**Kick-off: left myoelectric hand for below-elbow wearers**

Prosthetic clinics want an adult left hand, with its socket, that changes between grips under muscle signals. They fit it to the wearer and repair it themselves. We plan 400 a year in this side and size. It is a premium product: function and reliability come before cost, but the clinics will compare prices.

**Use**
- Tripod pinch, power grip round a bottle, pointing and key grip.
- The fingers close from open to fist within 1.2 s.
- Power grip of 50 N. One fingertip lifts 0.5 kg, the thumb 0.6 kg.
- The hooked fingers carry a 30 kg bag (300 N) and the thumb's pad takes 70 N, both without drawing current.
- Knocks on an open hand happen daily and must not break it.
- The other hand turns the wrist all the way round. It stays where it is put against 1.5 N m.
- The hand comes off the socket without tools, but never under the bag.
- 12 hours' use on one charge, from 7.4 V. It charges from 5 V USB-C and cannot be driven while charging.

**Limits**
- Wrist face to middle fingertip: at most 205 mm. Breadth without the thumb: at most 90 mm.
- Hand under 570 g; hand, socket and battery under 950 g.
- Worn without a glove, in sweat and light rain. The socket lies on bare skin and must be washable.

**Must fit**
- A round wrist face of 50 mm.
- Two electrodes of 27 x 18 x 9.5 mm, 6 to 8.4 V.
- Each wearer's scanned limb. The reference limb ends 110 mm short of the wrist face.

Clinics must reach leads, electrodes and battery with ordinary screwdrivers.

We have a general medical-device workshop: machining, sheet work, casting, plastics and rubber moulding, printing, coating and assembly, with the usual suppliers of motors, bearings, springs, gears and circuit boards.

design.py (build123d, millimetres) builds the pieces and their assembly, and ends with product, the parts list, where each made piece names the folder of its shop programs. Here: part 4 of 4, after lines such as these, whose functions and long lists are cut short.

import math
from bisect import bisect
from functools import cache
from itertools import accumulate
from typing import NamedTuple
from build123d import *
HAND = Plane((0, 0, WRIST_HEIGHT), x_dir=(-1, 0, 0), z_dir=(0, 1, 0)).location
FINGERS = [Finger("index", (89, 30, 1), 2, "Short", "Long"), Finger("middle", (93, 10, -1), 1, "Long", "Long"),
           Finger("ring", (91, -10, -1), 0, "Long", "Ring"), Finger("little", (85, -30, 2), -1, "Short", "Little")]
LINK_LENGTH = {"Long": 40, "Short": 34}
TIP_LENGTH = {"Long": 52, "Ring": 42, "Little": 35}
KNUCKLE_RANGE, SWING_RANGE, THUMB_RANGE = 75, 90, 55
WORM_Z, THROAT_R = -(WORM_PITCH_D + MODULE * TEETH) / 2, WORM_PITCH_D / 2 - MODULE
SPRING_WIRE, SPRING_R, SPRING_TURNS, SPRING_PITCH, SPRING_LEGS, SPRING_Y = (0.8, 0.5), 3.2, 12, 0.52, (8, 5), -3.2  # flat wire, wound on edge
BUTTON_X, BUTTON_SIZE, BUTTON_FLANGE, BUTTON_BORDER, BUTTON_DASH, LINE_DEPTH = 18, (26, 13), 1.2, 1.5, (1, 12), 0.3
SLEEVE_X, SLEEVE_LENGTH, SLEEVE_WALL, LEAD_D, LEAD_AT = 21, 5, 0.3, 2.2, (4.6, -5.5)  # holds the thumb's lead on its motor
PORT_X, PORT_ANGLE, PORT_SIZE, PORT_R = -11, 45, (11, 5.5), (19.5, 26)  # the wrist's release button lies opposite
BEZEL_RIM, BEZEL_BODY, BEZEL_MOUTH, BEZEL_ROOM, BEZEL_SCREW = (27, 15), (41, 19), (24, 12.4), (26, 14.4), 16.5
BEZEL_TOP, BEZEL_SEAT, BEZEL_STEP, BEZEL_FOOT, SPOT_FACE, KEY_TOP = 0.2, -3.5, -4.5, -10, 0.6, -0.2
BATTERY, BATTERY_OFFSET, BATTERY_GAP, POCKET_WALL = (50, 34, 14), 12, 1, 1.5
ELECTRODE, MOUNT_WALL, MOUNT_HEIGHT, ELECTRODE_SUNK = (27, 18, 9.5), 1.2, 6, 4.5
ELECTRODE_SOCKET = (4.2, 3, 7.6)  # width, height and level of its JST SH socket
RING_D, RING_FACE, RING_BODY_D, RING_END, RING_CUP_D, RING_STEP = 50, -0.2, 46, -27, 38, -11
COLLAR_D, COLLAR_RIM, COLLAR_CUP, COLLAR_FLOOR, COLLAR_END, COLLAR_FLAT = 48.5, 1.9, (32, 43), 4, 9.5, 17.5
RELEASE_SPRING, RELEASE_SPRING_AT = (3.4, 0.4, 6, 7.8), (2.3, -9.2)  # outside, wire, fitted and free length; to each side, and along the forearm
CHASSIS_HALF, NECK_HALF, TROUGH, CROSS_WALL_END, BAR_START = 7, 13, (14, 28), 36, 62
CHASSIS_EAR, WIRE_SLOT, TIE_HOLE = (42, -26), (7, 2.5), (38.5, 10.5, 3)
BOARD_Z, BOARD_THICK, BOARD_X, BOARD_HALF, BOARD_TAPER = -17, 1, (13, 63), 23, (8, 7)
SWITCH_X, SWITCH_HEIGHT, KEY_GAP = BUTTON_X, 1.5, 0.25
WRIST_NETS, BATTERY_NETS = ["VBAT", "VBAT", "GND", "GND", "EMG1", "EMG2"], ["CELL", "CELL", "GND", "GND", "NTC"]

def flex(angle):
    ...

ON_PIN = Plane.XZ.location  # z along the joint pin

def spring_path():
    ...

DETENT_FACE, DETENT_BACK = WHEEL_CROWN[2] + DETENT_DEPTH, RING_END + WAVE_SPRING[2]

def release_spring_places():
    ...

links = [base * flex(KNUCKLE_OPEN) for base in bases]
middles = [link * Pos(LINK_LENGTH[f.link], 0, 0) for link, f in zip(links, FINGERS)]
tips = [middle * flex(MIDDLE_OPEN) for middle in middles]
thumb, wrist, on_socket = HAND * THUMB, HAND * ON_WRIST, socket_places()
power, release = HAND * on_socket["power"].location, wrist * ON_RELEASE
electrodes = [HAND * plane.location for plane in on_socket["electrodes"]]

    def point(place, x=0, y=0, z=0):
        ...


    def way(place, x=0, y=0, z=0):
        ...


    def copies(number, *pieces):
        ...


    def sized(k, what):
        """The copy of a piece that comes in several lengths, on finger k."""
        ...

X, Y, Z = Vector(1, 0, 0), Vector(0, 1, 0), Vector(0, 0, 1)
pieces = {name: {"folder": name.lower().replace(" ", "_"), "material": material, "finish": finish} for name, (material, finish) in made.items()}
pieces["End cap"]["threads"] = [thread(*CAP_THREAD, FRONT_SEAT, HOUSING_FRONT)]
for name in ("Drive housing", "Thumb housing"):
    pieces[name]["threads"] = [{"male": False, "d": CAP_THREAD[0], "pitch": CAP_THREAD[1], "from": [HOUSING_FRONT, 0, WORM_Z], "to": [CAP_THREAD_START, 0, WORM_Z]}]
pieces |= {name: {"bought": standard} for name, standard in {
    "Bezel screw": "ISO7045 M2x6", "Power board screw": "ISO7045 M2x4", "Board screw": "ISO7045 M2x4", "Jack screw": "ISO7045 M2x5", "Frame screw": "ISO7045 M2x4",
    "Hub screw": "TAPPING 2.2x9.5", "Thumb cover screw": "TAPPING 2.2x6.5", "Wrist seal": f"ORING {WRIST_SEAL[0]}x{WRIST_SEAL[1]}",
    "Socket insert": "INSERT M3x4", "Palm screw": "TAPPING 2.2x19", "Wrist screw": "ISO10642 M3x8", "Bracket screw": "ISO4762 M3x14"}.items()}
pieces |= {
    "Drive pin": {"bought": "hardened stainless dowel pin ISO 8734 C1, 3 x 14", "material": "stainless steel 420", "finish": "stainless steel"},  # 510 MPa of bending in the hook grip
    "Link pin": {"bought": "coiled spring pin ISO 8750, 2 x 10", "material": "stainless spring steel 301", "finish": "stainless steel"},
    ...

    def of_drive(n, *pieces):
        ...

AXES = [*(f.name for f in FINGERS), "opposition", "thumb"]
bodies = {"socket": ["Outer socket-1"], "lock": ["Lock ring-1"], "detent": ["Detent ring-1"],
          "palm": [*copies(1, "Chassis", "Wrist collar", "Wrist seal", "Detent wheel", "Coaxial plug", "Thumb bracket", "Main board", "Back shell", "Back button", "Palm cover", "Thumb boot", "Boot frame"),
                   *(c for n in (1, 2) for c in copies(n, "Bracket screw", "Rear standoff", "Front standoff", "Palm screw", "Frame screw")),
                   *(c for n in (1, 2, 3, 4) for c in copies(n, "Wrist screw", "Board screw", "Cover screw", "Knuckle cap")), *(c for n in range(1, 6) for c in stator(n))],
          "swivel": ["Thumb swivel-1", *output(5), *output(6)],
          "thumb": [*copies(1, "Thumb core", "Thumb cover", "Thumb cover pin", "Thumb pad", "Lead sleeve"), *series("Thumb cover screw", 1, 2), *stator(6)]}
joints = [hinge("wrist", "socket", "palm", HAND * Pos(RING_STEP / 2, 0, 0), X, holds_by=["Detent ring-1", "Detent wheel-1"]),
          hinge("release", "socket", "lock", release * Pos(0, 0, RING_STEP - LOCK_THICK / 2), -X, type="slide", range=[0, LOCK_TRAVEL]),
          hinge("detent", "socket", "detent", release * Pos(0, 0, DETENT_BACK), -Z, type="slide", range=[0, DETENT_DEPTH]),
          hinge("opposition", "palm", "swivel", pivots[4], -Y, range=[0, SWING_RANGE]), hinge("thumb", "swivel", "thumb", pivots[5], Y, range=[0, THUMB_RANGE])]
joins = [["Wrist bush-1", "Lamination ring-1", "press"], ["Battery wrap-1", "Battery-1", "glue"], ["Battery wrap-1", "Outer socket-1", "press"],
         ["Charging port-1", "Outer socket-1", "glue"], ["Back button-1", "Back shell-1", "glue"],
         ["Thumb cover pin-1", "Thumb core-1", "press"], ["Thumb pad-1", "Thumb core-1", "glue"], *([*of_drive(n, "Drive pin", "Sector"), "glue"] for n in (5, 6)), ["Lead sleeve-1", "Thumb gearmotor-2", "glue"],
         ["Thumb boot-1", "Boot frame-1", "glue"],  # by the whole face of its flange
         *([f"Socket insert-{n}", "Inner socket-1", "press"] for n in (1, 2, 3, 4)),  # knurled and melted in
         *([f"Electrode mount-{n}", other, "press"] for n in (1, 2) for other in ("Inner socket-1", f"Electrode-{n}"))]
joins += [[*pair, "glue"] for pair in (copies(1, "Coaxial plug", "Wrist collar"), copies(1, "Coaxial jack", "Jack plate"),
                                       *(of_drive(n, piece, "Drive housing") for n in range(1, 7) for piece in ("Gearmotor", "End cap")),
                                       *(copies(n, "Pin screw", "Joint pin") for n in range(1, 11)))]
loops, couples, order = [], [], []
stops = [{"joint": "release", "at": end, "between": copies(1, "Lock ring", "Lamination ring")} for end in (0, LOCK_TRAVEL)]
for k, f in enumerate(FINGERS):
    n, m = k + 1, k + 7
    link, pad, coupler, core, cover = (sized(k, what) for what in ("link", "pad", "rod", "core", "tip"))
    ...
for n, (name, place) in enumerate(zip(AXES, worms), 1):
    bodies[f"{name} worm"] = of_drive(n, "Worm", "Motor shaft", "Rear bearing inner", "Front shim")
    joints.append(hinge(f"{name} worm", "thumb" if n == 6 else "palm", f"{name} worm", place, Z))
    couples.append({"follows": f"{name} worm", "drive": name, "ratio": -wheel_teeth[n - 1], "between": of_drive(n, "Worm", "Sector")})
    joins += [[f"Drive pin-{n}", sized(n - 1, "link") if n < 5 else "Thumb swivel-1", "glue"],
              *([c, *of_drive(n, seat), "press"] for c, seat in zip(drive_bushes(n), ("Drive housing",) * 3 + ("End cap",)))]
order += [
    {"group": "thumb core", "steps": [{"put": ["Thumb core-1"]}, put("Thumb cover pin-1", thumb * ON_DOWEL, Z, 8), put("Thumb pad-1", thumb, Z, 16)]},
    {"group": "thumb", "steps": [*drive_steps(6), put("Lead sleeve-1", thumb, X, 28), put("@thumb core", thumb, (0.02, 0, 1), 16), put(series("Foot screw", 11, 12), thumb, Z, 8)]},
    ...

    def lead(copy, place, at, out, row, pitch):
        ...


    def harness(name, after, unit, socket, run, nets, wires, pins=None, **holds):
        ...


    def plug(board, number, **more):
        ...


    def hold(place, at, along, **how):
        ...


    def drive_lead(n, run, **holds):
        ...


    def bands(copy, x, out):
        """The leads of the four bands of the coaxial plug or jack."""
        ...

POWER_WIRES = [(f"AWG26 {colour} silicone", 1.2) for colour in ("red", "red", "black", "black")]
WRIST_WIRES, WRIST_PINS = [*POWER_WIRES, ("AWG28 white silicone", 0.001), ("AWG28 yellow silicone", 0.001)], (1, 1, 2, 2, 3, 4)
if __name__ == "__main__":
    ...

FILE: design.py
    harnesses = [
        drive_lead(1, [25, (39, 30, -9), (41, 32, -13.5), (45, 31, -15.3)]),
        drive_lead(2, [42, (41, 12, -9), (36, 24, -8), (35, 31, -11)]),
        drive_lead(3, [42, (39, -12, -9), (33, -22, -9), (33, -31, -11)]),
        drive_lead(4, [28, (36, -31, -6), (38, -34, -11), (44, -32, -15)]),
        drive_lead(5, [32, (22, -34.5, 2), (25, -33, -9)]),
        drive_lead(6, [35, point(thumb, 50, 0, -12), point(thumb, 44, 1, -15.7), "thumb", 80, point(thumb, 10, 4.2, -15), point(thumb, 4, 6.8, -12), (20, 38, 28), (28, 24, 24), (31, 15, 16), (31, 15, 6), "palm", 45, (43, 17, -2), (36, 20, -6), (27, 30, -9)],
                   thumb=hold(thumb, (SLEEVE_X + SLEEVE_LENGTH / 2, LEAD_AT[0], WORM_Z + LEAD_AT[1]), -X, by="Lead sleeve-1"),
                   palm=hold(HAND, (TIE_HOLE[0], NECK_HALF + 2.2, 1.5), X, tie="Chassis-1")),
        harness("Wrist lead", "Board screw-4", bands("Coaxial plug-1", COLLAR_FLOOR - 0.5, X), plug("Main", 7, fitted_in_place=True),
                [34, (9, 0, -4), (12, 0, -11)], WRIST_NETS, WRIST_WIRES, WRIST_PINS),
        harness("Socket lead", "@outer socket", bands("Coaxial jack-1", RING_END - 3, -X), plug("Power", 2, fitted_in_place=True),
                [130, (-40, -4, -8), (-42, -16, -16), (-42, -24, -2), (-45, -18, 14), (-56, -20, 14), (-63, -11, 4)], WRIST_NETS, WRIST_WIRES, WRIST_PINS),
        harness("Battery lead", "Bezel screw-2", lead("Battery-1", HAND * on_socket["battery"].location, (-BATTERY[0] / 2, 0, 0), -X, Y, 2), plug("Power", 1),
                [120, (-105, -12, -9), (-103, -18, 6), (-92, -24, 13), (-74, -24, 16), (-72, -14, 20), (-90, -12, 19), (-95, -14, 9), (-87, -11, 4)], BATTERY_NETS, [*POWER_WIRES, ("AWG28 white silicone", 0.001)]),
        harness("Charging lead", "Bezel screw-2", lead("Charging port-1", HAND * on_socket["port"].location, (0, -PORT_SIZE[1] / 2, PORT_R[0] + 2.5), -Y, X, 2), plug("Power", 3),
                [62, (-32, 15.5, -15.5), (-42, 13, -14), (-52, 9, -10)], ["CHARGE", "GND"], [("AWG26 orange silicone", 1.1), ("AWG26 black silicone", 1.1)]),
        # These are plugged to the board before it goes in, and are long enough for the inner socket to come right out.
        *(harness(f"Electrode lead {n}", "Power board screw-2", lead(f"Electrode-{n}", electrodes[n - 1], (ELECTRODE[0] / 2, 0, ELECTRODE_SOCKET[2]), X, Y, 1) | {"by": "JST SH 3", "keyed": "wire colour"},
                  plug("Power", n + 3, keyed="wire colour"), run, ["SENSOR", "GND", f"EMG{n}"], [(f"AWG30 {c} silicone", 0.001) for c in ("red", "black", colour)])
          for n, colour, run in ((1, "white", [230, (-120, -14, 13), (-100, -33, 13), (-60, -35, 14), (-45, -34, 5), (-60, -38, -3), (-104, -38, -3), (-112, -26, 3), (-106, -4, 2), (-99, 6, -10)]),
                                 (2, "yellow", [240, (-120, -2, -41), (-100, 7, -38), (-60, 11, -27), (-44, 14, -20), (-62, 23, -14), (-108, 25, -16), (-121, 22, -25), (-106, 14, -24), (-88, 9, -13)])))]

    def grip(fingers, opposition, flexion, seconds):
        return {"move": dict(zip(AXES, (*fingers, opposition, flexion))), "seconds": seconds}

    product = {
        "name": "Myoelectric prosthetic hand, left, on its socket",
        "yearly": 400,  # of this side and size
        "pieces": pieces, "bodies": bodies, "joins": joins, "joints": joints, "stops": stops,
        "followers": [{"joint": "detent", "between": copies(1, "Detent ring", "Detent wheel"), "toward": -1},
                      *({"joint": f"{f.name} fold", "between": copies(n, "Drive pin", "Sector"), "toward": -1} for n, f in enumerate(FINGERS, 1))],
        "loops": loops, "couples": couples, "order": order, "harnesses": harnesses,
        "springs": [{"copy": "Wave spring-1", "from": ["socket", point(HAND, RING_END)], "to": ["detent", point(HAND, DETENT_BACK)]},
                    *({"copy": f"Release spring-{n}", "from": ["socket", point(release * place)], "to": ["lock", point(release * place, 0, 0, RELEASE_SPRING[2])]} for n, place in enumerate(release_spring_places(), 1)),
                    *({"copy": f"Return spring-{k + 1}", "from": [f"{f.name} link", point(middles[k] * ON_PIN * Pos(0, 0, SPRING_Y), *spring_path()[0])],
                       "to": [f"{f.name} tip", point(middles[k] * ON_PIN * Pos(0, 0, SPRING_Y), *spring_path()[3])]} for k, f in enumerate(FINGERS))],
        "slings": [["Thumb boot-1", "palm", "thumb"]], "bends": [["Thumb boot-1", c] for c in ("Thumb swivel-1", "Joint pin-6", "Pin screw-6")],
        "limbs": [{"name": "grip button", "of": "Back button-1", "box": [[SWITCH_X - 4, -9, -30], [SWITCH_X + 4, 9, BOARD_Z]],
                   "at": point(HAND, SWITCH_X, -BUTTON_SIZE[0] / 2, -24), "axis": way(HAND, *X), "range": [0, 2.4]},
                  {"name": "power button", "of": "Power button-1", "box": [[-7, -3, BEZEL_SEAT], [7, 3, 1]], "at": point(power, -BEZEL_MOUTH[0] / 2), "axis": way(power, *Y), "range": [0, 4]}],
        # 2.55 mN m at 0.73 A x 80 x 73% x 20 x 39% gives 1.16 N m, and 0.41 A gives 0.65; 20000 rpm / (80 x 20) gives 75 degrees a second. The thumb's 64 x 25 give the same. The worm is the brake.
        "drives": [{"joint": name, "by": of_drive(n, "Gearmotor", "Motor shaft"), "rated": 0.65, "peak": 1.15, "speed": 75} for n, name in enumerate(AXES, 1)],
        # At peak torque an open finger presses with 9 N at its tip, the thumb with 17 N, and four fingers grip with 60 to 70 N.
        # A knock on the back of a finger folds it; a push on the palm side of an open one goes through the drive pin into the housing, not into the teeth.
        "tools": [*({"on": sized(k, "tip"), "at": point(tips[k], TIP_LENGTH[f.tip] - 8, 0, 8), "payload_kg": 0.5} for k, f in enumerate(FINGERS)),
                  {"on": "Thumb pad-1", "at": point(thumb, 68, 0, 8), "payload_kg": 0.6}],
        "show": [grip((0, 0, 0, 0), 77, 0, 1.1), grip((40, 44, 0, 0), 77, 20, 0.8), grip((0, 0, 0, 0), 88, 0, 0.7), grip((36, 38, 44, 50), 88, 10, 0.8), grip((0, 0, 0, 0), 88, 0, 0.7),
                 grip((0, 0, 0, 0), 0, 0, 1.2), grip((0, 72, 72, 72), 0, 0, 1), grip((54, 72, 72, 72), 22, 0, 0.8), grip((54, 72, 72, 72), 22, 43, 0.7), grip((0, 0, 0, 0), 0, 0, 1.1)],
        "carries": [{"on": [sized(k, "link") for k in range(len(FINGERS))], "newtons": 300, "way": way(HAND, *X)}],  # a 30 kg bag in the hook grip, along the arm
        "stands": False, "mounted": ["Inner socket-1"],  # not fastened but worn: its wings grip the limb above the elbow
        "spec": {"grams": 860, "volts": 7.4, "run_hours": 12,
                 # The same bag with the fingers hooked, 75 N in the crook of each, up to 34 mm from the knuckle: 425 N on the thrust bearing and on the teeth, of which one alone bends with 165 MPa.
                 "loads": [*({"on": sized(k, "link"), "newtons": 75, "way": way(HAND, *X), "at": point(link * flex(KNUCKLE_RANGE), LINK_LENGTH[f.link] - 6)} for k, (f, link) in enumerate(zip(FINGERS, links))),
                           {"on": "Thumb pad-1", "newtons": 70, "way": way(thumb, *-Z), "at": point(thumb, 68, 0, 8)}]},
    }
